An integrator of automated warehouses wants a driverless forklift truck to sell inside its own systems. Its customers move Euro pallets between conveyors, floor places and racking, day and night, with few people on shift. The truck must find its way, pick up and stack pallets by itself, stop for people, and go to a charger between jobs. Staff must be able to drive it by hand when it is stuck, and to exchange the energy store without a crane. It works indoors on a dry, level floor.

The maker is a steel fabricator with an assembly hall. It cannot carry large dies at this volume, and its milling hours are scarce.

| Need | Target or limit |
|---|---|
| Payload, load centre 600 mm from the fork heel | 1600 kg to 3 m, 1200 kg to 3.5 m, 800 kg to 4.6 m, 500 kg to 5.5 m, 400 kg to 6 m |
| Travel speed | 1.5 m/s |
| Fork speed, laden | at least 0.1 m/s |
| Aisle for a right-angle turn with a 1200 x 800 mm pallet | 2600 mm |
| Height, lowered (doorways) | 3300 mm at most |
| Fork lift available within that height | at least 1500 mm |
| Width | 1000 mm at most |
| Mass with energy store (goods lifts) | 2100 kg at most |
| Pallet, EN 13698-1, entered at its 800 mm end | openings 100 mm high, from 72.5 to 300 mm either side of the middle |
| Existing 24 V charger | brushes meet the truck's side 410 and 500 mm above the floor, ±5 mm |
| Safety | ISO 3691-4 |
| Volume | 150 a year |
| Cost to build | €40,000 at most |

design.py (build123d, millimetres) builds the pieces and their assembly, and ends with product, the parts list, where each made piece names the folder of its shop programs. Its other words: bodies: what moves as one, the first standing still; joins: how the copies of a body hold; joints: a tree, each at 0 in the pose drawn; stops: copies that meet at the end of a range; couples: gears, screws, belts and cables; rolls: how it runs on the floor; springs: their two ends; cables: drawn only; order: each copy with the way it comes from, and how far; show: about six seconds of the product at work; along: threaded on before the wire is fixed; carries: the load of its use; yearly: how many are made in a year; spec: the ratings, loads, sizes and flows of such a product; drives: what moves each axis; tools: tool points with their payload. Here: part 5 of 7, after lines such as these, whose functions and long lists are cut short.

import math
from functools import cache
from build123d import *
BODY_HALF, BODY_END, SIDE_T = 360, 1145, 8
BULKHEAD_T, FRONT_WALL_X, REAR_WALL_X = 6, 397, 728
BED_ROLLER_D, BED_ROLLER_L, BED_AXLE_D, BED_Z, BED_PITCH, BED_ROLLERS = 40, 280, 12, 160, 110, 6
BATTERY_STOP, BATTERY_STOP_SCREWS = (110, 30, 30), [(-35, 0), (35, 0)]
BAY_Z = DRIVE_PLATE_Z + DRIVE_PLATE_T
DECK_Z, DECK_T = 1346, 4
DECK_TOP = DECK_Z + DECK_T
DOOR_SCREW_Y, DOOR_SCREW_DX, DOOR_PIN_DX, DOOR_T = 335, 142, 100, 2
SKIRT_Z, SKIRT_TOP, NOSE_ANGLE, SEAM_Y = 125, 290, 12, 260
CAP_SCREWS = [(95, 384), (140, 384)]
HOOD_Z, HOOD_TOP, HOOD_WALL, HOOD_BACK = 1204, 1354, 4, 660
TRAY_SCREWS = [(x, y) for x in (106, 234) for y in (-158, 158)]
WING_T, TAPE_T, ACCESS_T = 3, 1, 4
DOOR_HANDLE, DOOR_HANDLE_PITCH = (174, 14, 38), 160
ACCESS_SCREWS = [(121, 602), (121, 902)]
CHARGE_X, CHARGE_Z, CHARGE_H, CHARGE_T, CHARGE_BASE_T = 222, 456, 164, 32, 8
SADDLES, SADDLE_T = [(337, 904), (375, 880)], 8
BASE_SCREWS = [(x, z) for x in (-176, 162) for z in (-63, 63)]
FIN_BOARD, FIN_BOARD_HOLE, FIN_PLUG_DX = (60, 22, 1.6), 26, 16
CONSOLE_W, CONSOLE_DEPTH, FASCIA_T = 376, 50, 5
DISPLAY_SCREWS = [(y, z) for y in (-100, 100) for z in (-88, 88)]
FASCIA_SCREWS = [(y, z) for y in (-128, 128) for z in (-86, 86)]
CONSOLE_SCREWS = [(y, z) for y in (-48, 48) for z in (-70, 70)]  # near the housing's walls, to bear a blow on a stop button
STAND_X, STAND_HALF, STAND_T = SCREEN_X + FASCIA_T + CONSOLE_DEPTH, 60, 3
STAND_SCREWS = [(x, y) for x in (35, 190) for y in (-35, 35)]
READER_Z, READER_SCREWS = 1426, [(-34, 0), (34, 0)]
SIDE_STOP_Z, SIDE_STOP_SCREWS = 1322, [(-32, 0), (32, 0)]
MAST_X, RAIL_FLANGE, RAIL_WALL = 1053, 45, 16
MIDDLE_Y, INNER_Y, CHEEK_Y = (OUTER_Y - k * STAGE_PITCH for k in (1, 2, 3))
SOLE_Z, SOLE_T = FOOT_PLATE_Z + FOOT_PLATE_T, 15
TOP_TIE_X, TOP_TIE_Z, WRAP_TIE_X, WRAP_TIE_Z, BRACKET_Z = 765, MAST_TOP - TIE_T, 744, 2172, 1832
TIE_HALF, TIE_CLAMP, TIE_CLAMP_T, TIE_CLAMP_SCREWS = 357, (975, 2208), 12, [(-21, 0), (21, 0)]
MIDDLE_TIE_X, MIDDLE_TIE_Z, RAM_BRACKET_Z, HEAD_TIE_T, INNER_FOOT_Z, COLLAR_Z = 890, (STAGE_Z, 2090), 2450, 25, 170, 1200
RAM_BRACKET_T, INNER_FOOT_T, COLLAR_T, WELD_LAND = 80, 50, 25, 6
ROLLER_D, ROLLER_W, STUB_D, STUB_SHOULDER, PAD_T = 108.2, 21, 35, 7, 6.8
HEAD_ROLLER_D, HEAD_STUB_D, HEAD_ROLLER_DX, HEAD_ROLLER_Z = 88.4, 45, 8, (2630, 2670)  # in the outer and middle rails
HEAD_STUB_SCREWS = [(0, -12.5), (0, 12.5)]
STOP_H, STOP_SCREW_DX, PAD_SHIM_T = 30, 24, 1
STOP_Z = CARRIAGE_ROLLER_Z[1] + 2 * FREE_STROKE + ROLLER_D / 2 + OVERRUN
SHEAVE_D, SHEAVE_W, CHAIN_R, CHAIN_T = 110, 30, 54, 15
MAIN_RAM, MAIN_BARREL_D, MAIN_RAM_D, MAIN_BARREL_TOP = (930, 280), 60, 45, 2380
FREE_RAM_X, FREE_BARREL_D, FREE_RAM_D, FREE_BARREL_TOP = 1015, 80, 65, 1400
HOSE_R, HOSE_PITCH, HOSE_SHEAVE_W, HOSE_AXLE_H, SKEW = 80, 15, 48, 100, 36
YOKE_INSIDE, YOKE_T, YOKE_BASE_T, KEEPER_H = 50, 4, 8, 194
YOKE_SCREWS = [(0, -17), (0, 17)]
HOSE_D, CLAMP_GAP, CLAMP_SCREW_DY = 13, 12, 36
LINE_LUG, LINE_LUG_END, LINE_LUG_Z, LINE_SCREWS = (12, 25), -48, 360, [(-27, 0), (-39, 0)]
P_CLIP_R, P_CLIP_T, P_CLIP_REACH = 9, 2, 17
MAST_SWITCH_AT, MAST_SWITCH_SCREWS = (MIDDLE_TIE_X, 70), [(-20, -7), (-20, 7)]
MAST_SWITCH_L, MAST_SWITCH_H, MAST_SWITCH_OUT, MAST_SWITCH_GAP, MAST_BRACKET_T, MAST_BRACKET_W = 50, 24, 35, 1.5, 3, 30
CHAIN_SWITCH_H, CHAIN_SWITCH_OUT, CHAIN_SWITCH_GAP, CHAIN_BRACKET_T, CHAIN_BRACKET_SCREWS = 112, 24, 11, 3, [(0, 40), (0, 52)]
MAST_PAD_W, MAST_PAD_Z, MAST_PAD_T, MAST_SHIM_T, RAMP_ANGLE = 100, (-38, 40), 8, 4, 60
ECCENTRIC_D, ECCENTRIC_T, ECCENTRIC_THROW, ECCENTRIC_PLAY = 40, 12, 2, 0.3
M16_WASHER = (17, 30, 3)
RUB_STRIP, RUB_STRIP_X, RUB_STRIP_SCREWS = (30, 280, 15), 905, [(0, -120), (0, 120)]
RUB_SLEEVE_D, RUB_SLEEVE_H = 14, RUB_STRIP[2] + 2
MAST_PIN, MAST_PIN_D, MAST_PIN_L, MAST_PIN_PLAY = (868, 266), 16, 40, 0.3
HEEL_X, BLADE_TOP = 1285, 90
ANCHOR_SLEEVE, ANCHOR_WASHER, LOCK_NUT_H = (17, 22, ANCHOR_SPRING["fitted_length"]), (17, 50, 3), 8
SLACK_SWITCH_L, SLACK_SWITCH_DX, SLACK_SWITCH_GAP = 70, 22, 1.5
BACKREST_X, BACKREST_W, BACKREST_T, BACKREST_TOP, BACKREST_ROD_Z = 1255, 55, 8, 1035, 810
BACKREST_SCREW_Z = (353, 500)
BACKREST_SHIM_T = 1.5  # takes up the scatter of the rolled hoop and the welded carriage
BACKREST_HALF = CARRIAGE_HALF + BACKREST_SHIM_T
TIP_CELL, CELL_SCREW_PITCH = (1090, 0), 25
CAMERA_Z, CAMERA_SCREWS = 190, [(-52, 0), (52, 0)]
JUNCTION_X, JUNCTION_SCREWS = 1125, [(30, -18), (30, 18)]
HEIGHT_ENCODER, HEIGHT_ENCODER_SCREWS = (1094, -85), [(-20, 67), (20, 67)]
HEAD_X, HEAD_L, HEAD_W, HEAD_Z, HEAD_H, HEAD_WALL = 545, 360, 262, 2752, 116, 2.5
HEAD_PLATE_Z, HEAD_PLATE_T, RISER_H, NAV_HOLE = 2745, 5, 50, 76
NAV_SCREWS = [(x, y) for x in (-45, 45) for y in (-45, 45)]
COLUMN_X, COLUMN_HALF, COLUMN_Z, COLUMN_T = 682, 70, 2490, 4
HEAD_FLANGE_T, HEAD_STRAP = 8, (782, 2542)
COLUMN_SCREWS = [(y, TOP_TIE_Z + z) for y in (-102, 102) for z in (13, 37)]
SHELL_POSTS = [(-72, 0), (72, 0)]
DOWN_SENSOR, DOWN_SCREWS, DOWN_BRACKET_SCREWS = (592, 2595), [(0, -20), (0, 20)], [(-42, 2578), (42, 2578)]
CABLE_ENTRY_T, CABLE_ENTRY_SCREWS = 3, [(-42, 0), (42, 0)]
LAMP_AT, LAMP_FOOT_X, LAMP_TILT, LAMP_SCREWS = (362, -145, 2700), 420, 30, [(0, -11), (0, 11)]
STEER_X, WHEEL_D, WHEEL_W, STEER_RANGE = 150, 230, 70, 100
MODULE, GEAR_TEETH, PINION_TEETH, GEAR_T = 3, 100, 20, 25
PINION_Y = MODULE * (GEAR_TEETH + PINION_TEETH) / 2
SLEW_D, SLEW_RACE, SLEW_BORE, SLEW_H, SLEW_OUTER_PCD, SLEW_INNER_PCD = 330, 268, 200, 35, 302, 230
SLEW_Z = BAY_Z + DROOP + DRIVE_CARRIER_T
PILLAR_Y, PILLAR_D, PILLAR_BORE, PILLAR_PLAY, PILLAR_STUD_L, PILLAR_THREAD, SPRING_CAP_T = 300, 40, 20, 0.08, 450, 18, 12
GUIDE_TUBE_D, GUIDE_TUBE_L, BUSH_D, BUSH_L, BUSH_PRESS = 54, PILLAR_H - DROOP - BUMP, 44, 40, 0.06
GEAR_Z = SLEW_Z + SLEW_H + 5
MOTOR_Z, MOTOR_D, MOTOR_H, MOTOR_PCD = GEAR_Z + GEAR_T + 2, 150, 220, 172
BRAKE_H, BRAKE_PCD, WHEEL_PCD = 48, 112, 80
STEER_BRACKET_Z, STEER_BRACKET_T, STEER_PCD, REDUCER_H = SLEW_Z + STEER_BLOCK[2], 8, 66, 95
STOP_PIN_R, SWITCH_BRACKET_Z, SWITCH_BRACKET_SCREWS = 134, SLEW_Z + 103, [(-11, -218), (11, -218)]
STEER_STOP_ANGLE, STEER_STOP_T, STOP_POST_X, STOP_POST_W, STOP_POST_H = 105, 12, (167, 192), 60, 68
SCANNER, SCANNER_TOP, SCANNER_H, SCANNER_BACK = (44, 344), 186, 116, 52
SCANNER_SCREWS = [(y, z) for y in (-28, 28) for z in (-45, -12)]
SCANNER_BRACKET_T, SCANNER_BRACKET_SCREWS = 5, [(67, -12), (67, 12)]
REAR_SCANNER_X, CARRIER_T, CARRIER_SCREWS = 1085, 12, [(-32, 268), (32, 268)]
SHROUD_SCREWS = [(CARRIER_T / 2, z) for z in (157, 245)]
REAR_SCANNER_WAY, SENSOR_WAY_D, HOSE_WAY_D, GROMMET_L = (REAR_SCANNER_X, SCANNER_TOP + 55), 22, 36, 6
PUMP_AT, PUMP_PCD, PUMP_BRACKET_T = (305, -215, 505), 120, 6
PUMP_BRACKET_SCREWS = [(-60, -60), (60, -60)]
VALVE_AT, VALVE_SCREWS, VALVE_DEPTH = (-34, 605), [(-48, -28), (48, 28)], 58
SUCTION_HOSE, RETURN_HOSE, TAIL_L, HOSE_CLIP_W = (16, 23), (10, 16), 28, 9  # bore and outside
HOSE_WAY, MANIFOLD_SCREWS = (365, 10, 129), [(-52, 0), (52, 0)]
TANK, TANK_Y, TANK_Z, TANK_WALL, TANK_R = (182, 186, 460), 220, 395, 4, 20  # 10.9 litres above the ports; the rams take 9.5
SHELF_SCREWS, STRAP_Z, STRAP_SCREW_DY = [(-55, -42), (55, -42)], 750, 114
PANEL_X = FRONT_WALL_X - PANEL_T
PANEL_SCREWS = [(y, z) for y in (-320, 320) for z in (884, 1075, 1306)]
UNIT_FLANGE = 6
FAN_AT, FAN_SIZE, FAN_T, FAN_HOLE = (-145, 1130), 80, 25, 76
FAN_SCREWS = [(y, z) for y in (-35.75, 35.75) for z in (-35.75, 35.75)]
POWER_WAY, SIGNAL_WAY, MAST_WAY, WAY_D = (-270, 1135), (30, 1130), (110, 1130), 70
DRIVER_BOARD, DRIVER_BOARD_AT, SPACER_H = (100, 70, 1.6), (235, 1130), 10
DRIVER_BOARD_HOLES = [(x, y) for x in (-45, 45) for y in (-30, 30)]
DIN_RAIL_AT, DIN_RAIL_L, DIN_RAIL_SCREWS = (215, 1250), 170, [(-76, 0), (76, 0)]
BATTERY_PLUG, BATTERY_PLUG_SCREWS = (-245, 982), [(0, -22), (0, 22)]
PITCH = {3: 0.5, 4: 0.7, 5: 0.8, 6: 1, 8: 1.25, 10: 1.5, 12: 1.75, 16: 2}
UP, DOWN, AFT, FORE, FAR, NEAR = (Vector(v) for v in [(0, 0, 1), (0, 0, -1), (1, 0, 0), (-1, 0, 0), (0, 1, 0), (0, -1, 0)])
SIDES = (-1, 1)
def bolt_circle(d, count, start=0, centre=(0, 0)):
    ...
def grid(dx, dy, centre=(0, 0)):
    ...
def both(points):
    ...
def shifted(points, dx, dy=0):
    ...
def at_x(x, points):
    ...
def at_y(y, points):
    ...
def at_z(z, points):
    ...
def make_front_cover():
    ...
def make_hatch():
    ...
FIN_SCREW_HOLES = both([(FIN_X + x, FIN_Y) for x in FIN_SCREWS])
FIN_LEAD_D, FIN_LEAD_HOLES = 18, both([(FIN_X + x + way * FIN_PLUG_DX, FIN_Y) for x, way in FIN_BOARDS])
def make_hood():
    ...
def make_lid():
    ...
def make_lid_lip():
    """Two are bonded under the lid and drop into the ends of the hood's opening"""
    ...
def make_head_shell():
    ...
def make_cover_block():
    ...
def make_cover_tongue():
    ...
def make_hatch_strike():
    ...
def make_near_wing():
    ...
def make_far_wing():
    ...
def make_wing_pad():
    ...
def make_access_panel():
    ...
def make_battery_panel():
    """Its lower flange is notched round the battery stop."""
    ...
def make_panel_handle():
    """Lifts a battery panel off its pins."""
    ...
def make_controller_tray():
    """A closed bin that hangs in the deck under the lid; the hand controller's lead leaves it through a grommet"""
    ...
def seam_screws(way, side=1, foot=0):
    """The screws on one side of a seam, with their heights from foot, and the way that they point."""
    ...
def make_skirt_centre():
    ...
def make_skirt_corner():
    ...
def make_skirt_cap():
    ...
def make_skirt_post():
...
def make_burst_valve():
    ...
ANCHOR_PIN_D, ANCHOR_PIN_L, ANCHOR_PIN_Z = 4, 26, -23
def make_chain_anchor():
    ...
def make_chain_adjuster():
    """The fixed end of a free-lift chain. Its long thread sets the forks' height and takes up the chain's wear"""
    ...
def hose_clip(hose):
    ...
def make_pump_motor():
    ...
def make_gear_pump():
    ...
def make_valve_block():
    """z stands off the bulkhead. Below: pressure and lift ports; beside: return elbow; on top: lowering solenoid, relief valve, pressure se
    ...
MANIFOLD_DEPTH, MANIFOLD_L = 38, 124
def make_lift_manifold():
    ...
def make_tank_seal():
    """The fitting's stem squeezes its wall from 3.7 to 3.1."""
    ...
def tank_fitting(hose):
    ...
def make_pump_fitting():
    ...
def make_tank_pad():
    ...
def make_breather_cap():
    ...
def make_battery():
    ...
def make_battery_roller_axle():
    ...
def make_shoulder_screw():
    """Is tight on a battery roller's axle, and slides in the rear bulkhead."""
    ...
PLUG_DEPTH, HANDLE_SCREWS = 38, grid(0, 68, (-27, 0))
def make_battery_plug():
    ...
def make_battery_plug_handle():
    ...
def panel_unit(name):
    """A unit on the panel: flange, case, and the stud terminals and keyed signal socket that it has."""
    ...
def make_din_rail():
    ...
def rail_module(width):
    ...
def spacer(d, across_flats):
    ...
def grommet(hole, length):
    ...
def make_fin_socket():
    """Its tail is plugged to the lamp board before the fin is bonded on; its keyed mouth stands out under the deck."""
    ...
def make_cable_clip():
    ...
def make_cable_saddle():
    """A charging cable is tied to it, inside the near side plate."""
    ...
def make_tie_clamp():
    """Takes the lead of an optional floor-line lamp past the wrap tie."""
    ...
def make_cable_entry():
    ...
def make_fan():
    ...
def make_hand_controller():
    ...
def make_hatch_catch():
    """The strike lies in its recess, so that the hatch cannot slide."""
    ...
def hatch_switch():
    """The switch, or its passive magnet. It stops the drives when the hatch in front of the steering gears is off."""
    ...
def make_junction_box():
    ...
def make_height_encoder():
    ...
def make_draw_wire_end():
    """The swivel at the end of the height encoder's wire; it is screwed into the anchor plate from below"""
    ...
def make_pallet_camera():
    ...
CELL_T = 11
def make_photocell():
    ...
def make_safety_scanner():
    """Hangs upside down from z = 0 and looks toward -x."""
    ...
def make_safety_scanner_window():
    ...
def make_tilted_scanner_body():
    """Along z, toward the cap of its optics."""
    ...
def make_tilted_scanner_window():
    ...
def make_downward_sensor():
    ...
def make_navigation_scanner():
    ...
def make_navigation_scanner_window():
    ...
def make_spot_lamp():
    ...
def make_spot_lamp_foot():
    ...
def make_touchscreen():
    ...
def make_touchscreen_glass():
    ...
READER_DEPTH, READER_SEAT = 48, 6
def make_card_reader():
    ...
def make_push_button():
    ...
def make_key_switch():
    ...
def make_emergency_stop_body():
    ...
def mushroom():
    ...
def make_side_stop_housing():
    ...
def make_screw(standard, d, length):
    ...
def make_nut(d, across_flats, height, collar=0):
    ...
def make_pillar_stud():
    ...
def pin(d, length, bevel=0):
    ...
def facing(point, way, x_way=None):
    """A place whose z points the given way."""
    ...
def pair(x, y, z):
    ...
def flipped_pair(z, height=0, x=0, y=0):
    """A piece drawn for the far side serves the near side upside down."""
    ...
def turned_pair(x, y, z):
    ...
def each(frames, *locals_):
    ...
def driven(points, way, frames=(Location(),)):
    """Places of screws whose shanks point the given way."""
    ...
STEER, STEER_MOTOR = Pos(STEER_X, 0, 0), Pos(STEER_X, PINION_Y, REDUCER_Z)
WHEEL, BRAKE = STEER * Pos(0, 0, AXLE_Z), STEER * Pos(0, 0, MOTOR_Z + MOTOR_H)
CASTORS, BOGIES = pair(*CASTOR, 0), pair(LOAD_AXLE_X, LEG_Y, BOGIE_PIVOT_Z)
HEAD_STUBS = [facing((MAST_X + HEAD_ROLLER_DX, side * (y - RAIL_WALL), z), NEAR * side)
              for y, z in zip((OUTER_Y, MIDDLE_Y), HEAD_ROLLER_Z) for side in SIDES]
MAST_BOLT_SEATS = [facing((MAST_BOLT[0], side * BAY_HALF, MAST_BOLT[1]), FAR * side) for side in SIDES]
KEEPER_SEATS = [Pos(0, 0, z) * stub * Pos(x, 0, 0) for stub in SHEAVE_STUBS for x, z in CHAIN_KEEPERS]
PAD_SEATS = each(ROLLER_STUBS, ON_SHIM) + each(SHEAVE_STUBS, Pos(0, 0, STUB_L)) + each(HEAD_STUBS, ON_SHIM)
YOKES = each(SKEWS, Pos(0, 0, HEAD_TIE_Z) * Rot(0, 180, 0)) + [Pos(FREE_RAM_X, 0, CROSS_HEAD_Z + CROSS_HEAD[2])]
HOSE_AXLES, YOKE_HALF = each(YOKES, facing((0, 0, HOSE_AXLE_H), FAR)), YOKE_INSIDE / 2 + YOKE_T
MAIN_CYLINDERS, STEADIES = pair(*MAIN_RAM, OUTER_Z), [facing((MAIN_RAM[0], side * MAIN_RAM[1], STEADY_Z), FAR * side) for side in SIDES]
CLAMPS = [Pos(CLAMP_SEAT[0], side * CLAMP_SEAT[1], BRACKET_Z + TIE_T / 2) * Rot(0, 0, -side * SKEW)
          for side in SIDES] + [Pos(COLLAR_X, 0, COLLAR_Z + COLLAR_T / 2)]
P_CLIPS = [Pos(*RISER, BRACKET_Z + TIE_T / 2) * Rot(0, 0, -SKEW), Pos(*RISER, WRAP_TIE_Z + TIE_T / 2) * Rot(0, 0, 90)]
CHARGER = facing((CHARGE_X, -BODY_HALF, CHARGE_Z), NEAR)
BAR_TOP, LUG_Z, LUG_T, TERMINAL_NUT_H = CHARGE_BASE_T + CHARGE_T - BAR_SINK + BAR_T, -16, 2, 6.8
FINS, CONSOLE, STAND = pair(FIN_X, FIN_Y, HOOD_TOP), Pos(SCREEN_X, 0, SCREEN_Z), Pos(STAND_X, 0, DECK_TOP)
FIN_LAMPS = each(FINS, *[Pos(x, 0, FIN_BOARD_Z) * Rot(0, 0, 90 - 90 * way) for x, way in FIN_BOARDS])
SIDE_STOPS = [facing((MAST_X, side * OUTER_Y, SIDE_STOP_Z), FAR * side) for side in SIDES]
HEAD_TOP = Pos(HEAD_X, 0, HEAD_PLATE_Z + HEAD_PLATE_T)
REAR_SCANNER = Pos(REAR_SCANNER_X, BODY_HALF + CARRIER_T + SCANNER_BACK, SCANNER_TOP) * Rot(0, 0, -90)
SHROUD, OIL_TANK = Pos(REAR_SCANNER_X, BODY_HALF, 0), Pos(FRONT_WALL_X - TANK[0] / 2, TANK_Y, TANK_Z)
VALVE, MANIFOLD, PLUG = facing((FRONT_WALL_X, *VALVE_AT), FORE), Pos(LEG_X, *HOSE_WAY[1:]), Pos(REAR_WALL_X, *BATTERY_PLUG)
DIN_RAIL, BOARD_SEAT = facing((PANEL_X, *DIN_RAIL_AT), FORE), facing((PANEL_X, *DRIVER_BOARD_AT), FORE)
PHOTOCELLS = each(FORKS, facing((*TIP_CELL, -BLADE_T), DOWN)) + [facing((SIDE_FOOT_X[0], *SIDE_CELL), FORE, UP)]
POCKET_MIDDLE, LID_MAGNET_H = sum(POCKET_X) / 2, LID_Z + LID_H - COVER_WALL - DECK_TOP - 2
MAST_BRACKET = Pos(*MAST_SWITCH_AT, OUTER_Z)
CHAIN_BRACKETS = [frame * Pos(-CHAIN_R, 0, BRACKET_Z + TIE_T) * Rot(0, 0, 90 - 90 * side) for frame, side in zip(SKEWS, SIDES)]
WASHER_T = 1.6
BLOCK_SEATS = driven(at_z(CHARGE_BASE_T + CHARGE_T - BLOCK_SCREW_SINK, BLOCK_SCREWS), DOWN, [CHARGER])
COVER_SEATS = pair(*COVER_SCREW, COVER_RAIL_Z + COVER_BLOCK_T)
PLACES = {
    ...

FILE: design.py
    "Skirt centre": [Pos(0, 0, SKIRT_Z)], "Skirt corner": flipped_pair(SKIRT_Z, SKIRT_TOP - SKIRT_Z),
    "Skirt cap": flipped_pair(BAY_Z, SKIRT_TOP - BAY_Z),
    # Fins and console
    "Fin": FINS, "Front lens": FINS, "Rear lens": FINS, "Fin lamp board": FIN_LAMPS, "Fin foot": FINS,
    "Fin socket": driven(at_z(HOOD_TOP, FIN_LEAD_HOLES), DOWN),
    "Stand foot": [STAND], "Stand front": [STAND], "Stand back": [STAND],
    "Stand side": each([STAND], *pair(0, STAND_HALF - STAND_T / 2, 0)),
    "Console housing": [CONSOLE * Pos(FASCIA_T, 0, 0)], "Console fascia": [CONSOLE], "Touchscreen": [CONSOLE],
    "Touchscreen glass": [CONSOLE],
    "Push button": driven(at_x(0, BUTTONS), AFT, [CONSOLE]), "Emergency stop body": driven(at_x(0, STOP_BUTTONS), AFT, [CONSOLE]),
    "Emergency stop button": driven(at_x(-16, STOP_BUTTONS), AFT, [CONSOLE]),
    "Button nut": driven(at_x(FASCIA_T, BUTTONS + KEY_SWITCH + STOP_BUTTONS), FORE, [CONSOLE]),
    "Key switch": driven(at_x(0, KEY_SWITCH), AFT, [CONSOLE]), "Card reader": [Pos(STAND_X, 0, READER_Z)],
    # Sensor head
    "Head plate": [Pos(HEAD_X, 0, HEAD_PLATE_Z)], "Head cheek": pair(COLUMN_X, COLUMN_HALF - COLUMN_T / 2, COLUMN_Z),
    "Column front": [Pos(COLUMN_X, 0, COLUMN_Z)], "Cable entry": [facing((COLUMN_X, 0, COLUMN_WAY_Z), FORE)],
    "Head flange": [Pos(HEAD_FLANGE_X, 0, TOP_TIE_Z)], "Scanner riser": [HEAD_TOP], "Shell post": [HEAD_TOP * Pos(p) for p in SHELL_POSTS],
    "Head shell": [Pos(HEAD_X, 0, HEAD_Z)],

    "Head strap": [Pos(HEAD_STRAP[0], 0, HEAD_STRAP[1])], "Sensor bracket": [Pos(DOWN_SENSOR[0], 0, DOWN_SENSOR[1])],
    "Downward sensor": [Pos(DOWN_SENSOR[0], 0, DOWN_SENSOR[1])],
    "Navigation scanner": [HEAD_TOP * Pos(0, 0, RISER_H)], "Navigation scanner window": [HEAD_TOP * Pos(0, 0, RISER_H)],
    "Tilted scanner body": [TILT], "Tilted scanner window": [TILT], "Spot lamp": [Pos(LAMP_AT) * Rot(0, -LAMP_TILT, 0)],
    "Spot lamp foot": [Pos(LAMP_AT)],
}

CAP, BUTTON, SUNK, HEX = "ISO4762", "ISO7380", "ISO10642", "ISO4017"
# standard, thread, length, places
SCREWS = {
    "Bogie set screw": ("ISO4026", 6, 16, driven([(0, SET_SCREW_Y, PIN_GROOVE_D / 2 + 16)], DOWN, BOGIES)),
    "Castor screw": (CAP, 10, 30, driven(at_z(CASTOR_TOP - CASTOR_PLATE_T, CASTOR_HOLES), UP)),
    "Wheel screw": (CAP, 10, 35, driven(at_y(0, WHEEL_SCREWS), FAR, [WHEEL])),
    "Slewing ring screw": (CAP, 10, 40, driven(at_z(SLEW_Z + SLEW_H - SLEW_SCREW_SINK, SLEW_OUTER_SCREWS), DOWN, [STEER])),
    "Steering gear screw": (CAP, 10, 75, driven(at_z(GEAR_Z + GEAR_T, SLEW_INNER_SCREWS), DOWN, [STEER])),
    "Steering stop screw": (CAP, 10, 100, driven(at_z(SLEW_Z + STOP_POST_H + STEER_STOP_T, STEER_STOP_HOLES), DOWN)),
    "Motor screw": (CAP, 8, 25, driven(at_z(MOTOR_Z + MOTOR_FLANGE, MOTOR_SCREWS), DOWN, [STEER])),
    "Brake screw": (CAP, 6, 60, driven(at_z(BRAKE_H, BRAKE_SCREWS), DOWN, [BRAKE])),
    "Encoder screw": (CAP, 4, 12, driven(at_z(4, ENCODER_SCREWS), DOWN, PLACES["Traction encoder"] + PLACES["Steering encoder"])),
    "Steering motor screw": (CAP, 5, 16, driven(at_z(REDUCER_H + STEER_FLANGE, STEER_MOTOR_SCREWS), DOWN, [STEER_MOTOR])),
    "Reducer screw": (CAP, 6, 20, driven(at_z(-STEER_BRACKET_T, bolt_circle(STEER_PCD, 4, 45)), UP, [STEER_MOTOR])),
    "Pinion screw": (CAP, 6, 16, driven([(STEER_X, PINION_Y, PINION_Z - 3)], UP)),
    "Steering bracket screw": (HEX, 10, 25, each(PLACES["Bracket washer"], Pos(0, 0, 2))),
    "Switch bracket screw": (CAP, 6, 16, driven(at_z(SLEW_Z + 3, SWITCH_BRACKET_SCREWS), DOWN, [STEER])),
    "Sole bolt": (HEX, 16, 40, each(PLACES["Sole washer"], Pos(0, 0, M16_WASHER[2]))),
    "Mast bolt": (HEX, 16, 40, each(MAST_BOLT_SEATS, Pos(0, 0, ECCENTRIC_T))),
    "Mast switch screw": (CAP, 4, 10, driven(at_z(MAST_BRACKET_T, MAST_SWITCH_SCREWS), DOWN, [MAST_BRACKET])),
    "Chain switch screw": (CAP, 4, 10, driven(at_z(CHAIN_BRACKET_T, CHAIN_BRACKET_SCREWS), DOWN, CHAIN_BRACKETS)),
    "Steady bolt": (HEX, 12, 35, each(STEADIES, Pos(0, 0, MAIN_BARREL_D / 2 + 3 + 35))),
    "Barrel screw": (SUNK, 12, 35, driven(at_z(SOLE_Z, both([MAIN_RAM])), UP)),
    "Ram screw": (CAP, 12, 100, driven(at_z(RAM_BRACKET_Z + RAM_BRACKET_T, both([MAIN_RAM])), DOWN)),
    "Free lift barrel screw": (CAP, 12, 70, driven([(FREE_RAM_X, 0, INNER_FOOT_Z)], UP)),
    "Cross head screw": (CAP, 12, 100, driven([(0, 0, -HEAD_SCREW_SINK)], DOWN, YOKES[2:])),
    "Stop screw": (SUNK, 10, 35, driven(at_y(0, grid(2 * STOP_SCREW_DX, 0)), NEAR, turned_pair(MAST_X, INNER_Y, STOP_Z + STOP_H / 2))),
    "Head stub screw": (SUNK, 10, 35, driven(at_z(-RAIL_WALL, shifted(HEAD_STUB_SCREWS, -HEAD_ROLLER_DX)), UP, HEAD_STUBS)),
    "Rub strip screw": (HEX, 8, 25, driven(at_z(RUB_SLEEVE_H, RUB_STRIP_SCREWS), DOWN, PLACES["Rub strip"])),
    "Pad screw": (SUNK, PAD_SCREW, 20, each(PAD_SEATS, Pos(0, 0, PAD_T - PAD_WEAR))),
    "Chain keeper screw": (CAP, 6, 40, each(KEEPER_SEATS, Pos(0, 0, SHEAVE_W))),
    "Yoke screw": (BUTTON, 8, 20, driven(at_z(YOKE_BASE_T, YOKE_SCREWS), DOWN, YOKES)),
    "Sheave bolt": (CAP, 10, 70, driven([(0, -YOKE_HALF, HOSE_AXLE_H)], FAR, YOKES)),
    "Keeper bolt": (CAP, 6, 65, driven([(0, -YOKE_HALF, KEEPER_H)], FAR, YOKES[2:])),
    "Clamp screw": (CAP, 6, 12, driven(at_x(-CLAMP_T, grid(2 * CLAMP_SCREW_DY, 0)), AFT, CLAMPS)),
    "Line clip screw": (BUTTON, 6, 25, driven(at_x(-LINE_CLIP_T, LINE_SCREWS), AFT, PLACES["Line clip"])),
    "Cable clip screw": (CAP, 6, 12, driven([(P_CLIP_R - P_CLIP_T, -P_CLIP_REACH, 0)], AFT, P_CLIPS)),
    "Tie clamp screw": (BUTTON, 6, 20, driven(at_z(TIE_CLAMP_T, TIE_CLAMP_SCREWS), DOWN, PLACES["Tie clamp"])),
    "Backrest screw": (BUTTON, 10, 20,
                       [facing((BACKREST_X, side * (BACKREST_HALF + BACKREST_T), z), FAR * side) for side in SIDES
                        for z in BACKREST_SCREW_Z]),
    "Camera screw": (SUNK, 6, 16, driven(at_x(HEEL_X, shifted(CAMERA_SCREWS, 0, CAMERA_Z)), FORE)),
    "Junction box screw": (CAP, 6, 45, driven(at_z(30, JUNCTION_SCREWS), DOWN, PLACES["Junction box"])),
    "Photocell screw": (CAP, 3, 16, driven(at_z(CELL_T, grid(CELL_SCREW_PITCH, 0)), DOWN, PHOTOCELLS)),
    "Height encoder screw": (CAP, 6, 16, driven(at_z(5, HEIGHT_ENCODER_SCREWS), DOWN, PLACES["Height encoder"])),
    "Pump screw": (CAP, 8, 20, driven(at_z(-PUMP_BRACKET_T, bolt_circle(PUMP_PCD, 4, 45)), UP, [Pos(PUMP_AT)])),
    "Pump bracket screw": (CAP, 6, 12, driven(at_x(FRONT_WALL_X - PUMP_BRACKET_T, shifted(PUMP_BRACKET_SCREWS, *PUMP_AT[1:])), AFT)),
    "Valve screw": (CAP, 6, 65, driven(at_x(FRONT_WALL_X - VALVE_DEPTH, shifted(VALVE_SCREWS, *VALVE_AT)), AFT)),
    "Manifold screw": (CAP, 6, 45, driven(at_x(MANIFOLD_DEPTH, MANIFOLD_SCREWS), FORE, [MANIFOLD])),
    "Shelf screw": (CAP, 6, 10, driven(at_x(FRONT_WALL_X - 4, shifted(SHELF_SCREWS, TANK_Y, TANK_Z)), AFT)),
    "Strap screw": (CAP, 6, 10, driven(at_x(FRONT_WALL_X - STRAP_T, STRAP_SCREWS), AFT)),
    "Battery roller screw": (CAP, 8, 16, driven(at_x(FRONT_WALL_X, BED_AXLES), AFT)),
    "Battery stop screw": (CAP, 10, 40, driven(at_z(BATTERY_STOP[2], BATTERY_STOP_SCREWS), DOWN, PLACES["Battery stop"])),
    "Handle screw": (BUTTON, 4, 40, driven(at_y(-76, HANDLE_SCREWS), FAR, [PLUG])),
    "Plug screw": (CAP, 6, 45, driven(at_x(-PLUG_DEPTH, BATTERY_PLUG_SCREWS), AFT, [PLUG])),
    "Electrical panel screw": (CAP, 6, 16, driven(at_x(PANEL_X, PANEL_SCREWS), AFT)),
    "Unit screw": (CAP, 5, 12, driven(at_x(PANEL_X - UNIT_FLANGE, UNIT_SCREWS), AFT)),
    "Fan screw": (CAP, 4, 30, driven(at_z(FAN_T, FAN_SCREWS), DOWN, PLACES["Fan"])),
    "DIN rail screw": (BUTTON, 5, 8, driven(at_z(1, DIN_RAIL_SCREWS), DOWN, [DIN_RAIL])),
    "Board screw": (CAP, 3, 6,
                    driven(at_z(SPACER_H + DRIVER_BOARD[2], DRIVER_BOARD_HOLES), DOWN, [BOARD_SEAT])
                    + each(FIN_LAMPS, Pos(FIN_BOARD_HOLE, 0, FIN_BOARD[2]))),
    "Charging base screw": (BUTTON, 6, 16, driven(at_z(CHARGE_BASE_T, BASE_SCREWS), DOWN, [CHARGER])),
    "Charging block screw": (CAP, 6, 30, each(BLOCK_SEATS, Pos(0, 0, WASHER_T))),
    "Bar screw": (SUNK, 8, 30, driven(at_z(BAR_TOP, BAR_SCREWS), DOWN, [CHARGER])),
    "Terminal screw": (SUNK, 8, 70, driven(at_z(BAR_TOP, BAR_CENTRES), DOWN, [CHARGER])),
    "Saddle screw": (BUTTON, 5, 16, driven(at_y(-BODY_HALF, SADDLES), FAR)),
    "Scanner screw": (CAP, 5, 12, driven(at_x(SCANNER_BACK + SCANNER_BRACKET_T, SCANNER_SCREWS), FORE, SCANNER_PLACES)),
    "Scanner bracket screw": (SUNK, 5, 25, driven(at_z(BAY_Z, SCANNER_BRACKET_HOLES), DOWN)),
    "Rear scanner screw": (SUNK, 5, 20, driven(at_x(SCANNER_BACK + CARRIER_T, SCANNER_SCREWS), FORE, [REAR_SCANNER])),
    "Carrier screw": (CAP, 8, 20, driven(at_y(CARRIER_T, CARRIER_SCREWS), NEAR, [SHROUD])),
    "Shroud screw": (BUTTON, 5, 12, [p for way in SIDES for p in driven(at_x(way * SHROUD_HALF, SHROUD_SCREWS), FORE * way, [SHROUD])]),
    "Side stop screw": (CAP, 5, 16, driven(at_z(6, SIDE_STOP_SCREWS), DOWN, SIDE_STOPS)),
    "Cover screw": (CAP, 6, 20, each(COVER_SEATS, Pos(0, 0, WASHER_T))),
    "Hood screw": (BUTTON, 4, 10, each(PLACES["Hood spacer"], Pos(0, 0, SPACER_H + HOOD_WALL))),
    "Tray screw": (BUTTON, 4, 6, driven(at_z(DECK_TOP + 2, TRAY_SCREWS), DOWN)),
    "Access screw": (BUTTON, 5, 12, driven(at_y(-BODY_HALF - ACCESS_T, ACCESS_SCREWS), FAR)),
    "Battery panel screw": (BUTTON, 6, 12, each(PLACES["Panel lug"], Pos(0, 0, DOOR_T))),
    "Panel handle screw": (BUTTON, 5, 10, driven(at_z(-DOOR_T, grid(DOOR_HANDLE_PITCH, 0)), UP, PLACES["Panel handle"])),
    "Skirt screw": (SUNK, 6, 16, [place for side in SIDES for way in SIDES for place in driven(*seam_screws(way, side))]),
    "Skirt cap screw": (BUTTON, 8, 20, driven(at_z(SKIRT_TOP, both(CAP_SCREWS)), DOWN)),
    "Fin screw": (CAP, 6, 16, driven(at_z(DECK_Z, FIN_SCREW_HOLES), UP)),
    "Stand screw": (CAP, 8, 12, driven(at_z(-DECK_T, STAND_SCREWS), UP, [STAND])),
    "Console screw": (CAP, 4, 8, driven(at_x(FASCIA_T + CONSOLE_DEPTH - CONSOLE_WALL, CONSOLE_SCREWS), AFT, [CONSOLE])),
    "Display screw": (CAP, 4, 12, driven(at_x(FASCIA_T, DISPLAY_SCREWS), FORE, [CONSOLE])),
    "Fascia screw": (CAP, 4, 8, driven(at_x(FASCIA_T + FASCIA_SCREW_SEAT, FASCIA_SCREWS), FORE, [CONSOLE])),
    "Reader screw": (CAP, 4, 10, driven(at_x(-READER_SEAT, READER_SCREWS), AFT, PLACES["Card reader"])),
    "Head screw": (CAP, 8, 20, driven(at_x(HEAD_FLANGE_X, COLUMN_SCREWS), AFT)),
    "Post screw": (BUTTON, 5, 12, driven(at_z(-HEAD_PLATE_T, SHELL_POSTS), UP, [HEAD_TOP])),
    "Shell screw": (BUTTON, 5, 12, driven(at_z(SHELL_POST_H + HEAD_WALL, SHELL_POSTS), DOWN, [HEAD_TOP])),
    "Navigation screw": (CAP, 4, 10, driven(at_z(RISER_H + 6, NAV_SCREWS), DOWN, [HEAD_TOP])),
    "Tilt screw": (BUTTON, 5, 12, [facing(p, FAR * side) for side in SIDES for p in at_y(side * COLUMN_HALF, TILT_HOLES)]),
    "Lamp screw": (CAP, 6, 16, driven(at_z(HEAD_PLATE_Z + HEAD_PLATE_T, shifted(LAMP_SCREWS, LAMP_FOOT_X, LAMP_AT[1])), DOWN)),
    "Sensor screw": (CAP, 4, 10, driven(at_z(3, DOWN_SCREWS), DOWN, PLACES["Sensor bracket"])),
    "Sensor bracket screw": (BUTTON, 4, 8, driven(at_x(COLUMN_X - 3, DOWN_BRACKET_SCREWS), AFT)),
    "Cable entry screw": (BUTTON, 4, 8, driven(at_z(CABLE_ENTRY_T, CABLE_ENTRY_SCREWS), DOWN, PLACES["Cable entry"])),
    "Head strap screw": (BUTTON, 4, 8, [facing((HEAD_STRAP[0], side * (COLUMN_HALF + 3), HEAD_STRAP[1]), FAR * side) for side in SIDES]),
}
PLACES |= {name: screw[3] for name, screw in SCREWS.items()}


def placed(piece, name):
    return [place * piece for place in PLACES[name]]


def screwed(name):
    return placed(make_screw(*SCREWS[name][:3]), name)


if __name__ == "__main__":
    assembly = Compound(children=[
        *placed(make_near_side_plate(), "Near side plate"),  # Near side plate
        *placed(make_far_side_plate(), "Far side plate"),  # Far side plate
        *placed(make_front_bulkhead(), "Front bulkhead"),  # Front bulkhead
        *placed(make_rear_bulkhead(), "Rear bulkhead"),  # Rear bulkhead
        *placed(make_drive_plate(), "Drive plate"),  # Drive plate
        *placed(make_scanner_guard(), "Scanner guard"),  # Scanner guard
        *placed(make_guard_post(), "Guard post"),  # Guard post
        *placed(make_battery_floor(), "Battery floor"),  # Battery floor
        *placed(make_battery_guide(), "Battery guide"),  # Battery guide
        *placed(make_panel_lug(), "Panel lug"),  # Panel lug
        *placed(make_cover_rail(), "Cover rail"),  # Cover rail
        *placed(make_deck(), "Deck"),  # Deck
        *placed(make_foot_plate(), "Foot plate"),  # Foot plate
        *placed(make_leg(), "Leg"),  # Leg
        *placed(make_leg_brace(), "Leg brace"),  # Leg brace
        *placed(make_leg_tie(), "Leg tie"),  # Leg tie
        *placed(make_side_foot(), "Side foot"),  # Side foot
        *placed(make_rear_scanner_guard(), "Rear scanner guard"),  # Rear scanner guard
        *placed(make_stabiliser_pad(), "Stabiliser pad"),  # Stabiliser pad
        *placed(make_mast_pad(), "Mast pad"),  # Mast pad
        *placed(make_skirt_post(), "Skirt post"),  # Skirt post
        *placed(make_bogie_plate(), "Bogie plate"),  # Bogie plate
        *placed(make_bogie_pin(), "Bogie pin"),  # Bogie pin
        *placed(make_roller_axle(), "Roller axle"),  # Roller axle
        *placed(make_load_roller(), "Load roller"),  # Load roller
        *placed(ring(20, 28.6, 14), "Load bearing inner ring"),  # Load bearing inner ring
        *placed(ring(29.2, 47, 14), "Load bearing outer ring"),  # Load bearing outer ring
        *placed(ring(20, 28, 2), "Roller shim"),  # Roller shim
        *placed(make_castor_shim(), "Castor shim"),  # Castor shim
        *placed(make_castor_plate(), "Castor plate"),  # Castor plate
        *placed(make_castor_fork(), "Castor fork"),  # Castor fork
        *placed(make_castor_wheel(), "Castor wheel"),  # Castor wheel
        *placed(make_drive_carrier(), "Drive carrier"),  # Drive carrier
        *placed(make_guide_tube(), "Guide tube"),  # Guide tube
        *placed(ring(PILLAR_D, BUSH_D + BUSH_PRESS, BUSH_L), "Guide bush"),  # Guide bush
        *placed(make_guide_pillar(), "Guide pillar"),  # Guide pillar
        *placed(make_pillar_stud(), "Pillar stud"),  # Pillar stud
        *placed(make_drive_spring(), "Drive spring"),  # Drive spring
        *placed(make_spring_cap(), "Spring cap"),  # Spring cap
        *placed(ring(*M16_WASHER), "Pillar washer"),  # Pillar washer
        *placed(make_nut(16, 24, 14.8), "Pillar nut"),  # Pillar nut
        *placed(make_gearbox_housing(), "Gearbox housing"),  # Gearbox housing
        *placed(make_gearbox_pinion(), "Gearbox pinion"),  # Gearbox pinion
        *placed(make_gearbox_layshaft(), "Gearbox layshaft"),  # Gearbox layshaft
        *placed(make_gearbox_output(), "Gearbox output"),  # Gearbox output
        *placed(make_drive_wheel_hub(), "Drive wheel hub"),  # Drive wheel hub
        *placed(make_drive_tyre(), "Drive tyre"),  # Drive tyre
        *placed(make_slewing_outer_ring(), "Slewing outer ring"),  # Slewing outer ring
        *placed(make_slewing_inner_ring(), "Slewing inner ring"),  # Slewing inner ring
        *placed(make_steering_gear(), "Steering gear"),  # Steering gear
        *placed(pin(STOP_PIN_D, 40, 1.2), "Steering stop pin"),  # Steering stop pin
        *placed(make_steering_stop_post(), "Steering stop post"),  # Steering stop post
        *placed(make_steering_stop(), "Steering stop"),  # Steering stop
        *placed(make_traction_motor_stator(), "Traction motor stator"),  # Traction motor stator
        *placed(make_traction_motor_rotor(), "Traction motor rotor"),  # Traction motor rotor
        *placed(make_brake_body(), "Brake body"),  # Brake body
        *placed(make_brake_disc(), "Brake disc"),  # Brake disc
        *placed(make_encoder(), "Traction encoder"),  # Traction encoder
        *placed(make_steering_block(), "Steering block"),  # Steering block
        *placed(make_steering_bracket(), "Steering bracket"),  # Steering bracket
        *placed(ring(10.5, 20, 2), "Bracket washer"),  # Bracket washer
        *placed(make_steering_reducer(), "Steering reducer"),  # Steering reducer
        *placed(make_steering_output_shaft(), "Steering output shaft"),  # Steering output shaft
        *placed(make_pinion_key(), "Pinion key"),  # Pinion key
        *placed(make_steering_pinion(), "Steering pinion"),  # Steering pinion
        *placed(ring(6.6, 26, 3), "Pinion washer"),  # Pinion washer
        *placed(make_steering_motor_stator(), "Steering motor stator"),  # Steering motor stator
        *placed(make_steering_motor_rotor(), "Steering motor rotor"),  # Steering motor rotor
        *placed(make_steering_sun_gear(), "Steering sun gear"),  # Steering sun gear
        *placed(make_encoder(), "Steering encoder"),  # Steering encoder
        *placed(make_switch_bracket(), "Switch bracket"),  # Switch bracket
        *placed(pin(12, 50), "Centre switch"),  # Centre switch
        *placed(make_nut(12, 18, 6), "Centre switch nut"),  # Centre switch nut
        *placed(make_outer_rail(), "Outer rail"),  # Outer rail
        *placed(make_mast_sole(), "Mast sole"),  # Mast sole
        *placed(make_top_tie(), "Top tie"),  # Top tie
        *placed(make_wrap_tie(), "Wrap tie"),  # Wrap tie
        *placed(make_cylinder_bracket(), "Cylinder bracket"),  # Cylinder bracket
        *placed(make_mast_lug(), "Mast lug"),  # Mast lug
        *placed(pin(MAST_PIN_D, MAST_PIN_L, 2), "Mast pin"),  # Mast pin
        *placed(ring(17, 56, MAST_SHIM_T), "Mast shim"),  # Mast shim

        *placed(make_mast_eccentric(), "Mast eccentric"),  # Mast eccentric
        *placed(ring(*M16_WASHER), "Sole washer"),  # Sole washer
        *placed(make_hose_clamp(), "Hose clamp"),  # Hose clamp
        *placed(make_cable_clip(), "Cable clip"),  # Cable clip
        *placed(make_tie_clamp(), "Tie clamp"),  # Tie clamp
        *placed(make_mast_switch_bracket(), "Mast switch bracket"),  # Mast switch bracket
        *placed(pin(12, MAST_SWITCH_L), "Mast switch"),  # Mast switch
        *placed(make_nut(12, 18, 6), "Mast switch nut"),  # Mast switch nut
        *placed(make_chain_switch_bracket(), "Chain switch bracket"),  # Chain switch bracket
        *placed(pin(12, 50), "Chain switch"),  # Chain switch
        *placed(make_nut(12, 18, 6), "Chain switch nut"),  # Chain switch nut
        *placed(make_steady_lug(), "Steady lug"),  # Steady lug
        *placed(make_nut(12, 18, 10.8), "Steady nut"),  # Steady nut
        *placed(make_main_cylinder_barrel(), "Main cylinder barrel"),  # Main cylinder barrel
        *placed(make_main_cylinder_ram(), "Main cylinder ram"),  # Main cylinder ram
        *placed(make_middle_rail(), "Middle rail"),  # Middle rail
        *placed(make_middle_foot(), "Middle foot"),  # Middle foot
        *placed(make_middle_tie(), "Middle tie"),  # Middle tie
        *placed(make_middle_head(), "Middle head"),  # Middle head
        *placed(make_rub_strip(), "Rub strip"),  # Rub strip
        *placed(make_rub_strip_sleeve(), "Rub strip sleeve"),  # Rub strip sleeve
        *placed(make_track_bar(), "Track bar"),  # Track bar
        *placed(make_ram_bracket(), "Ram bracket"),  # Ram bracket
        *placed(make_sheave_hanger(), "Sheave hanger"),  # Sheave hanger
        *placed(make_inner_rail(), "Inner rail"),  # Inner rail
        *placed(make_inner_foot(), "Inner foot"),  # Inner foot
        *placed(make_cylinder_collar(), "Cylinder collar"),  # Cylinder collar
        *placed(make_line_lug(), "Line lug"),  # Line lug
        *placed(ring(6.4, 10, CLAMP_GAP), "Line spacer"),  # Line spacer
        *placed(make_line_clip(), "Line clip"),  # Line clip
        *placed(make_inner_bridge(), "Inner bridge"),  # Inner bridge
        *placed(make_free_lift_barrel(), "Free lift barrel"),  # Free lift barrel
        *placed(make_free_lift_ram(), "Free lift ram"),  # Free lift ram
        *placed(make_cross_head(), "Cross head"),  # Cross head
        *placed(make_burst_valve(), "Burst valve"),  # Burst valve
        *placed(make_stop_block(), "Stop block"),  # Stop block
        *placed(make_roller_stub(), "Roller stub"),  # Roller stub
        *placed(ring(6.4, PAD_D, PAD_SHIM_T), "Pad shim"),  # Pad shim
        *placed(make_thrust_pad(), "Thrust pad"),  # Thrust pad
        *placed(ring(STUB_D, BEARING_RACE, ROLLER_W), "Mast roller inner ring"),  # Mast roller inner ring
        *placed(ring(BEARING_RACE + 0.1, ROLLER_D, ROLLER_W), "Mast roller"),  # Mast roller
        *placed(make_head_stub(), "Head stub"),  # Head stub
        *placed(ring(HEAD_STUB_D, HEAD_RACE, ROLLER_W), "Head roller inner ring"),  # Head roller inner ring
        *placed(ring(HEAD_RACE + 0.1, HEAD_ROLLER_D, ROLLER_W), "Head roller"),  # Head roller
        *placed(ring(STUB_D, BEARING_RACE, ROLLER_W), "Sheave bearing inner ring"),  # Sheave bearing inner ring
        *placed(ring(BEARING_RACE + 0.1, BEARING_D, ROLLER_W), "Sheave bearing outer ring"),  # Sheave bearing outer ring
        *placed(make_chain_sheave(), "Chain sheave"),  # Chain sheave
        *placed(ring(6.4, 10, SHEAVE_W), "Chain keeper"),  # Chain keeper
        *placed(make_yoke_base(), "Yoke base"),  # Yoke base
        *placed(make_yoke_cheek(), "Yoke cheek"),  # Yoke cheek
        *placed(make_keeper_cheek(), "Keeper cheek"),  # Keeper cheek
        *placed(make_hose_sheave(), "Hose sheave"),  # Hose sheave
        *placed(make_sheave_sleeve(), "Sheave sleeve"),  # Sheave sleeve
        *placed(make_nut(10, 16, 8.4, 3), "Sheave nut"),  # Sheave nut
        *placed(make_nut(6, 10, 5.2, 1.8), "Keeper nut"),  # Keeper nut
        *placed(ring(6.4, 10, YOKE_INSIDE), "Keeper tube"),  # Keeper tube
        *placed(make_chain_anchor(), "Chain anchor"),  # Chain anchor
        *placed(make_chain_adjuster(), "Chain adjuster"),  # Chain adjuster
        *placed(make_nut(16, 24, 14.8), "Anchor nut"),  # Anchor nut
        *placed(make_nut(16, 24, LOCK_NUT_H), "Anchor lock nut"),  # Anchor lock nut
        *placed(pin(ANCHOR_PIN_D, ANCHOR_PIN_L, 0.5), "Anchor pin"),  # Anchor pin
        *placed(ring(*ANCHOR_WASHER), "Anchor washer"),  # Anchor washer
        *placed(ring(*ANCHOR_SLEEVE), "Anchor sleeve"),  # Anchor sleeve
        *placed(make_anchor_spring(), "Anchor spring"),  # Anchor spring
        *placed(pin(12, SLACK_SWITCH_L), "Slack chain switch"),  # Slack chain switch
        *placed(make_nut(12, 18, 6), "Slack switch nut"),  # Slack switch nut
        *placed(make_carriage_cheek(), "Carriage cheek"),  # Carriage cheek
        *placed(make_carriage_apron(), "Carriage apron"),  # Carriage apron
        *placed(make_carriage_top_beam(), "Carriage top beam"),  # Carriage top beam
        *placed(make_carriage_low_beam(), "Carriage low beam"),  # Carriage low beam
        *placed(make_carriage_end_plate(), "Carriage end plate"),  # Carriage end plate
        *placed(make_anchor_plate(), "Anchor plate"),  # Anchor plate
        *placed(make_fork_shank(), "Fork shank"),  # Fork shank
        *placed(make_fork_blade(), "Fork blade"),  # Fork blade
        *placed(make_fork_tip(), "Fork tip"),  # Fork tip
        *placed(make_near_conduit(), "Near conduit"),  # Near conduit
        *placed(make_far_conduit(), "Far conduit"),  # Far conduit
        *placed(make_conduit_bush(), "Conduit bush"),  # Conduit bush
        *placed(make_backrest_hoop(), "Backrest hoop"),  # Backrest hoop
        *placed(make_backrest_rod(), "Backrest rod"),  # Backrest rod
        *placed(ring(10.5, 30, BACKREST_SHIM_T), "Backrest shim"),  # Backrest shim
        *placed(make_pallet_camera(), "Pallet camera"),  # Pallet camera
        *placed(make_junction_box(), "Junction box"),  # Junction box
        *placed(make_photocell(), "Photocell"),  # Photocell
        *placed(make_height_encoder(), "Height encoder"),  # Height encoder
        *placed(make_draw_wire_end(), "Draw wire end"),  # Draw wire end
        *placed(make_pump_bracket(), "Pump bracket"),  # Pump bracket
        *placed(make_pump_motor(), "Pump motor"),  # Pump motor
        *placed(make_gear_pump(), "Gear pump"),  # Gear pump
        *placed(make_pump_fitting(), "Pump fitting"),  # Pump fitting
        *placed(make_valve_block(), "Valve block"),  # Valve block
        *placed(make_lift_manifold(), "Lift manifold"),  # Lift manifold
        *placed(make_tank_shelf(), "Tank shelf"),  # Tank shelf
        *placed(make_oil_tank(), "Oil tank"),  # Oil tank
        *placed(make_tank_strap(), "Tank strap"),  # Tank strap
        *placed(make_tank_pad(), "Tank pad"),  # Tank pad
        *placed(make_tank_seal(), "Tank seal"),  # Tank seal
        *placed(tank_fitting(SUCTION_HOSE), "Suction fitting"),  # Suction fitting
        *placed(tank_fitting(RETURN_HOSE), "Return fitting"),  # Return fitting
        *placed(hose_clip(SUCTION_HOSE), "Suction hose clip"),  # Suction hose clip
        *placed(hose_clip(RETURN_HOSE), "Return hose clip"),  # Return hose clip
        *placed(make_breather_cap(), "Breather cap"),  # Breather cap
        *placed(make_battery_roller_axle(), "Battery roller axle"),  # Battery roller axle
        *placed(ring(BED_AXLE_D + 0.1, BED_ROLLER_D, BED_ROLLER_L), "Battery roller"),  # Battery roller
        *placed(make_shoulder_screw(), "Shoulder screw"),  # Shoulder screw
        *placed(make_battery_stop(), "Battery stop"),  # Battery stop
        *placed(make_battery(), "Battery"),  # Battery
        *placed(make_battery_plug(), "Battery plug"),  # Battery plug
        *placed(make_battery_plug_handle(), "Battery plug handle"),  # Battery plug handle
        *placed(make_electrical_panel(), "Electrical panel"),  # Electrical panel
        *placed(panel_unit("Pump controller"), "Pump controller"),  # Pump controller
        *placed(panel_unit("Traction controller"), "Traction controller"),  # Traction controller
        *placed(panel_unit("Steering controller"), "Steering controller"),  # Steering controller
        *placed(panel_unit("DC converter"), "DC converter"),  # DC converter
        *placed(panel_unit("Main fuse"), "Main fuse"),  # Main fuse
        *placed(panel_unit("Line contactor"), "Line contactor"),  # Line contactor
        *placed(panel_unit("Safety contactor"), "Safety contactor"),  # Safety contactor
        *placed(panel_unit("Precharge relay"), "Precharge relay"),  # Precharge relay
        *placed(panel_unit("Battery guard"), "Battery guard"),  # Battery guard
        *placed(panel_unit("Charge contactor"), "Charge contactor"),  # Charge contactor
        *placed(panel_unit("Charge fuse"), "Charge fuse"),  # Charge fuse
        *placed(panel_unit("Vehicle computer"), "Vehicle computer"),  # Vehicle computer
        *placed(panel_unit("Control fuse"), "Control fuse"),  # Control fuse
        *placed(panel_unit("Steering fuse"), "Steering fuse"),  # Steering fuse
        *placed(panel_unit("Sounder"), "Sounder"),  # Sounder
        *placed(make_fan(), "Fan"),  # Fan
        *placed(make_din_rail(), "DIN rail"),  # DIN rail
        *placed(rail_module(90), "Safety controller"),  # Safety controller
        *placed(rail_module(36), "Radio"),  # Radio
        *placed(spacer(3, 5.5), "Board spacer"),  # Board spacer
        *placed(make_lamp_driver_board(), "Lamp driver board"),  # Lamp driver board
        *placed(grommet(WAY_D, 16), "Grommet"),  # Grommet
        *placed(grommet(HOSE_WAY_D, GROMMET_L), "Hose grommet"),  # Hose grommet
        *placed(grommet(SENSOR_WAY_D, GROMMET_L), "Sensor grommet"),  # Sensor grommet
        *placed(make_charging_base(), "Charging base"),  # Charging base
        *placed(make_charging_block(), "Charging block"),  # Charging block
        *placed(make_charging_bar(), "Charging bar"),  # Charging bar
        *placed(make_nut(8, 13, TERMINAL_NUT_H), "Terminal nut"),  # Terminal nut
        *placed(ring(8.4, 18, LUG_T), "Terminal lug"),  # Terminal lug
        *placed(make_cable_saddle(), "Cable saddle"),  # Cable saddle
        *placed(make_safety_scanner(), "Safety scanner"),  # Safety scanner
        *placed(make_safety_scanner_window(), "Safety scanner window"),  # Safety scanner window
        *placed(make_scanner_bracket(), "Scanner bracket"),  # Scanner bracket
        *placed(make_scanner_carrier(), "Scanner carrier"),  # Scanner carrier
        *placed(make_scanner_shroud(), "Scanner shroud"),  # Scanner shroud
        *placed(make_shroud_cap(), "Shroud cap"),  # Shroud cap
        *placed(make_side_stop_housing(), "Side stop housing"),  # Side stop housing
        *placed(mushroom(), "Side emergency stop button"),  # Side emergency stop button
        *placed(ring(6.4, 12, WASHER_T), "Washer"),  # Washer
        *placed(make_front_cover(), "Front cover"),  # Front cover
        *placed(make_hatch(), "Hatch"),  # Hatch
        *placed(make_hatch_catch(), "Hatch catch"),  # Hatch catch
        *placed(make_hatch_strike(), "Hatch strike"),  # Hatch strike
        *placed(hatch_switch(), "Hatch switch"),  # Hatch switch
        *placed(hatch_switch(), "Hatch switch actuator"),  # Hatch switch actuator
        *placed(make_cover_block(), "Cover block"),  # Cover block
        *placed(make_cover_tongue(), "Cover tongue"),  # Cover tongue
        *placed(pin(6, 24, 0.6), "Cover pin"),  # Cover pin
        *placed(make_hood(), "Hood"),  # Hood
        *placed(spacer(4, 7), "Hood spacer"),  # Hood spacer
        *placed(make_lid(), "Lid"),  # Lid
        *placed(make_lid_lip(), "Lid lip"),  # Lid lip
        *placed(pin(20, LID_MAGNET_H), "Lid magnet"),  # Lid magnet
        *placed(make_controller_tray(), "Controller tray"),  # Controller tray
        *placed(make_hand_controller(), "Hand controller"),  # Hand controller
        *placed(make_wing_pad(), "Wing pad"),  # Wing pad
        *placed(make_near_wing(), "Near wing"),  # Near wing
        *placed(make_far_wing(), "Far wing"),  # Far wing
        *placed(make_access_panel(), "Access panel"),  # Access panel
        *placed(make_battery_panel(), "Battery panel"),  # Battery panel
        *placed(pin(6, 8), "Panel pin"),  # Panel pin
        *placed(make_panel_handle(), "Panel handle"),  # Panel handle
        *placed(make_skirt_centre(), "Skirt centre"),  # Skirt centre
        *placed(make_skirt_corner(), "Skirt corner"),  # Skirt corner
        *placed(make_skirt_cap(), "Skirt cap"),  # Skirt cap
        *placed(make_fin(), "Fin"),  # Fin
        *placed(make_front_lens(), "Front lens"),  # Front lens
        *placed(make_rear_lens(), "Rear lens"),  # Rear lens
        *placed(make_fin_lamp_board(), "Fin lamp board"),  # Fin lamp board
        *placed(make_fin_foot(), "Fin foot"),  # Fin foot
        *placed(make_fin_socket(), "Fin socket"),  # Fin socket
        *placed(make_stand_foot(), "Stand foot"),  # Stand foot
        *placed(make_stand_front(), "Stand front"),  # Stand front
        *placed(make_stand_back(), "Stand back"),  # Stand back
        *placed(make_stand_side(), "Stand side"),  # Stand side
        *placed(make_console_housing(), "Console housing"),  # Console housing
        *placed(make_console_fascia(), "Console fascia"),  # Console fascia
        *placed(make_touchscreen(), "Touchscreen"),  # Touchscreen
        *placed(make_touchscreen_glass(), "Touchscreen glass"),  # Touchscreen glass
        *placed(make_push_button(), "Push button"),  # Push button
        *placed(make_key_switch(), "Key switch"),  # Key switch
        *placed(make_emergency_stop_body(), "Emergency stop body"),  # Emergency stop body
        *placed(mushroom(), "Emergency stop button"),  # Emergency stop button
        *placed(ring(22, 29, 6), "Button nut"),  # Button nut
        *placed(make_card_reader(), "Card reader"),  # Card reader
        *placed(make_head_plate(), "Head plate"),  # Head plate
        *placed(make_head_cheek(), "Head cheek"),  # Head cheek
        *placed(make_column_front(), "Column front"),  # Column front
        *placed(make_cable_entry(), "Cable entry"),  # Cable entry
        *placed(make_head_flange(), "Head flange"),  # Head flange
        *placed(make_scanner_riser(), "Scanner riser"),  # Scanner riser
        *placed(make_shell_post(), "Shell post"),  # Shell post
        *placed(make_head_shell(), "Head shell"),  # Head shell
        *placed(make_head_strap(), "Head strap"),  # Head strap
        *placed(make_sensor_bracket(), "Sensor bracket"),  # Sensor bracket
        *placed(make_downward_sensor(), "Downward sensor"),  # Downward sensor
        *placed(make_navigation_scanner(), "Navigation scanner"),  # Navigation scanner
        *placed(make_navigation_scanner_window(), "Navigation scanner window"),  # Navigation scanner window
        *placed(make_tilted_scanner_body(), "Tilted scanner body"),  # Tilted scanner body
        *placed(make_tilted_scanner_window(), "Tilted scanner window"),  # Tilted scanner window
        *placed(make_spot_lamp(), "Spot lamp"),  # Spot lamp
        *placed(make_spot_lamp_foot(), "Spot lamp foot"),  # Spot lamp foot
        *screwed("Bogie set screw"),  # Bogie set screw
        *screwed("Castor screw"),  # Castor screw
        *screwed("Wheel screw"),  # Wheel screw
        *screwed("Slewing ring screw"),  # Slewing ring screw
        *screwed("Steering gear screw"),  # Steering gear screw
        *screwed("Steering stop screw"),  # Steering stop screw
        *screwed("Motor screw"),  # Motor screw
        *screwed("Brake screw"),  # Brake screw
        *screwed("Encoder screw"),  # Encoder screw
        *screwed("Steering motor screw"),  # Steering motor screw
        *screwed("Reducer screw"),  # Reducer screw
        *screwed("Pinion screw"),  # Pinion screw
        *screwed("Steering bracket screw"),  # Steering bracket screw
        *screwed("Switch bracket screw"),  # Switch bracket screw
        *screwed("Sole bolt"),  # Sole bolt
        *screwed("Mast bolt"),  # Mast bolt
        *screwed("Mast switch screw"),  # Mast switch screw
        *screwed("Chain switch screw"),  # Chain switch screw
        *screwed("Steady bolt"),  # Steady bolt
        *screwed("Barrel screw"),  # Barrel screw
        *screwed("Ram screw"),  # Ram screw
        *screwed("Free lift barrel screw"),  # Free lift barrel screw
        *screwed("Cross head screw"),  # Cross head screw
        *screwed("Stop screw"),  # Stop screw
        *screwed("Head stub screw"),  # Head stub screw
        *screwed("Rub strip screw"),  # Rub strip screw
        *screwed("Pad screw"),  # Pad screw
        *screwed("Chain keeper screw"),  # Chain keeper screw
        *screwed("Yoke screw"),  # Yoke screw
        *screwed("Sheave bolt"),  # Sheave bolt
        *screwed("Keeper bolt"),  # Keeper bolt
        *screwed("Clamp screw"),  # Clamp screw
        *screwed("Line clip screw"),  # Line clip screw
        *screwed("Cable clip screw"),  # Cable clip screw
        *screwed("Tie clamp screw"),  # Tie clamp screw
        *screwed("Backrest screw"),  # Backrest screw
        *screwed("Camera screw"),  # Camera screw
        *screwed("Junction box screw"),  # Junction box screw
        *screwed("Photocell screw"),  # Photocell screw
        *screwed("Height encoder screw"),  # Height encoder screw
        *screwed("Pump screw"),  # Pump screw
        *screwed("Pump bracket screw"),  # Pump bracket screw
        *screwed("Valve screw"),  # Valve screw
        *screwed("Manifold screw"),  # Manifold screw
        *screwed("Shelf screw"),  # Shelf screw
        *screwed("Strap screw"),  # Strap screw
        *screwed("Battery roller screw"),  # Battery roller screw
        *screwed("Battery stop screw"),  # Battery stop screw
        *screwed("Handle screw"),  # Handle screw
        *screwed("Plug screw"),  # Plug screw
        *screwed("Electrical panel screw"),  # Electrical panel screw
        *screwed("Unit screw"),  # Unit screw
        *screwed("Fan screw"),  # Fan screw
        *screwed("DIN rail screw"),  # DIN rail screw
        *screwed("Board screw"),  # Board screw
        *screwed("Charging base screw"),  # Charging base screw
        *screwed("Charging block screw"),  # Charging block screw
        *screwed("Bar screw"),  # Bar screw
        *screwed("Terminal screw"),  # Terminal screw
        *screwed("Saddle screw"),  # Saddle screw
        *screwed("Scanner screw"),  # Scanner screw
        *screwed("Scanner bracket screw"),  # Scanner bracket screw
        *screwed("Rear scanner screw"),  # Rear scanner screw
        *screwed("Carrier screw"),  # Carrier screw
        *screwed("Shroud screw"),  # Shroud screw
        *screwed("Side stop screw"),  # Side stop screw
        *screwed("Cover screw"),  # Cover screw
        *screwed("Hood screw"),  # Hood screw
        *screwed("Tray screw"),  # Tray screw
        *screwed("Access screw"),  # Access screw
        *screwed("Battery panel screw"),  # Battery panel screw
        *screwed("Panel handle screw"),  # Panel handle screw
        *screwed("Skirt screw"),  # Skirt screw
        *screwed("Skirt cap screw"),  # Skirt cap screw
        *screwed("Fin screw"),  # Fin screw
        *screwed("Stand screw"),  # Stand screw
        *screwed("Console screw"),  # Console screw
        *screwed("Display screw"),  # Display screw
        *screwed("Fascia screw"),  # Fascia screw
        *screwed("Reader screw"),  # Reader screw
        *screwed("Head screw"),  # Head screw
        *screwed("Post screw"),  # Post screw
        *screwed("Shell screw"),  # Shell screw
        *screwed("Navigation screw"),  # Navigation screw
        *screwed("Tilt screw"),  # Tilt screw
        *screwed("Lamp screw"),  # Lamp screw
        *screwed("Sensor screw"),  # Sensor screw
        *screwed("Sensor bracket screw"),  # Sensor bracket screw
        *screwed("Cable entry screw"),  # Cable entry screw
        *screwed("Head strap screw"),  # Head strap screw
    ])


# ================================================================ the product
def copies(*names):
    return [f"{name}-{k + 1}" for name in names for k in range(len(PLACES[name]))]


def some(names, *numbers):
    return [f"{name}-{k}" for name in names.split(", ") for k in numbers]


def place_of(copy):
    name, _, number = copy.rpartition("-")
    return PLACES[name][int(number) - 1]


def spot(copy, x=0, y=0, z=0):
    """A point of a copy, in the truck's frame."""
    return (place_of(copy) * Pos(x, y, z)).position


def axis_of(copy):
    return spot(copy, z=1) - spot(copy)


def made(material, finish, names):
    return {name: {"folder": name.lower().replace(" ", "_"), "material": material, "finish": finish} for name in names.split(", ")}


def threads(d, starts, way, depth, male=False, pitch=None):
    return [{"male": male, "d": d, "pitch": pitch or PITCH[d], "from": Vector(start), "to": Vector(start) + way * depth}
            for start in starts]
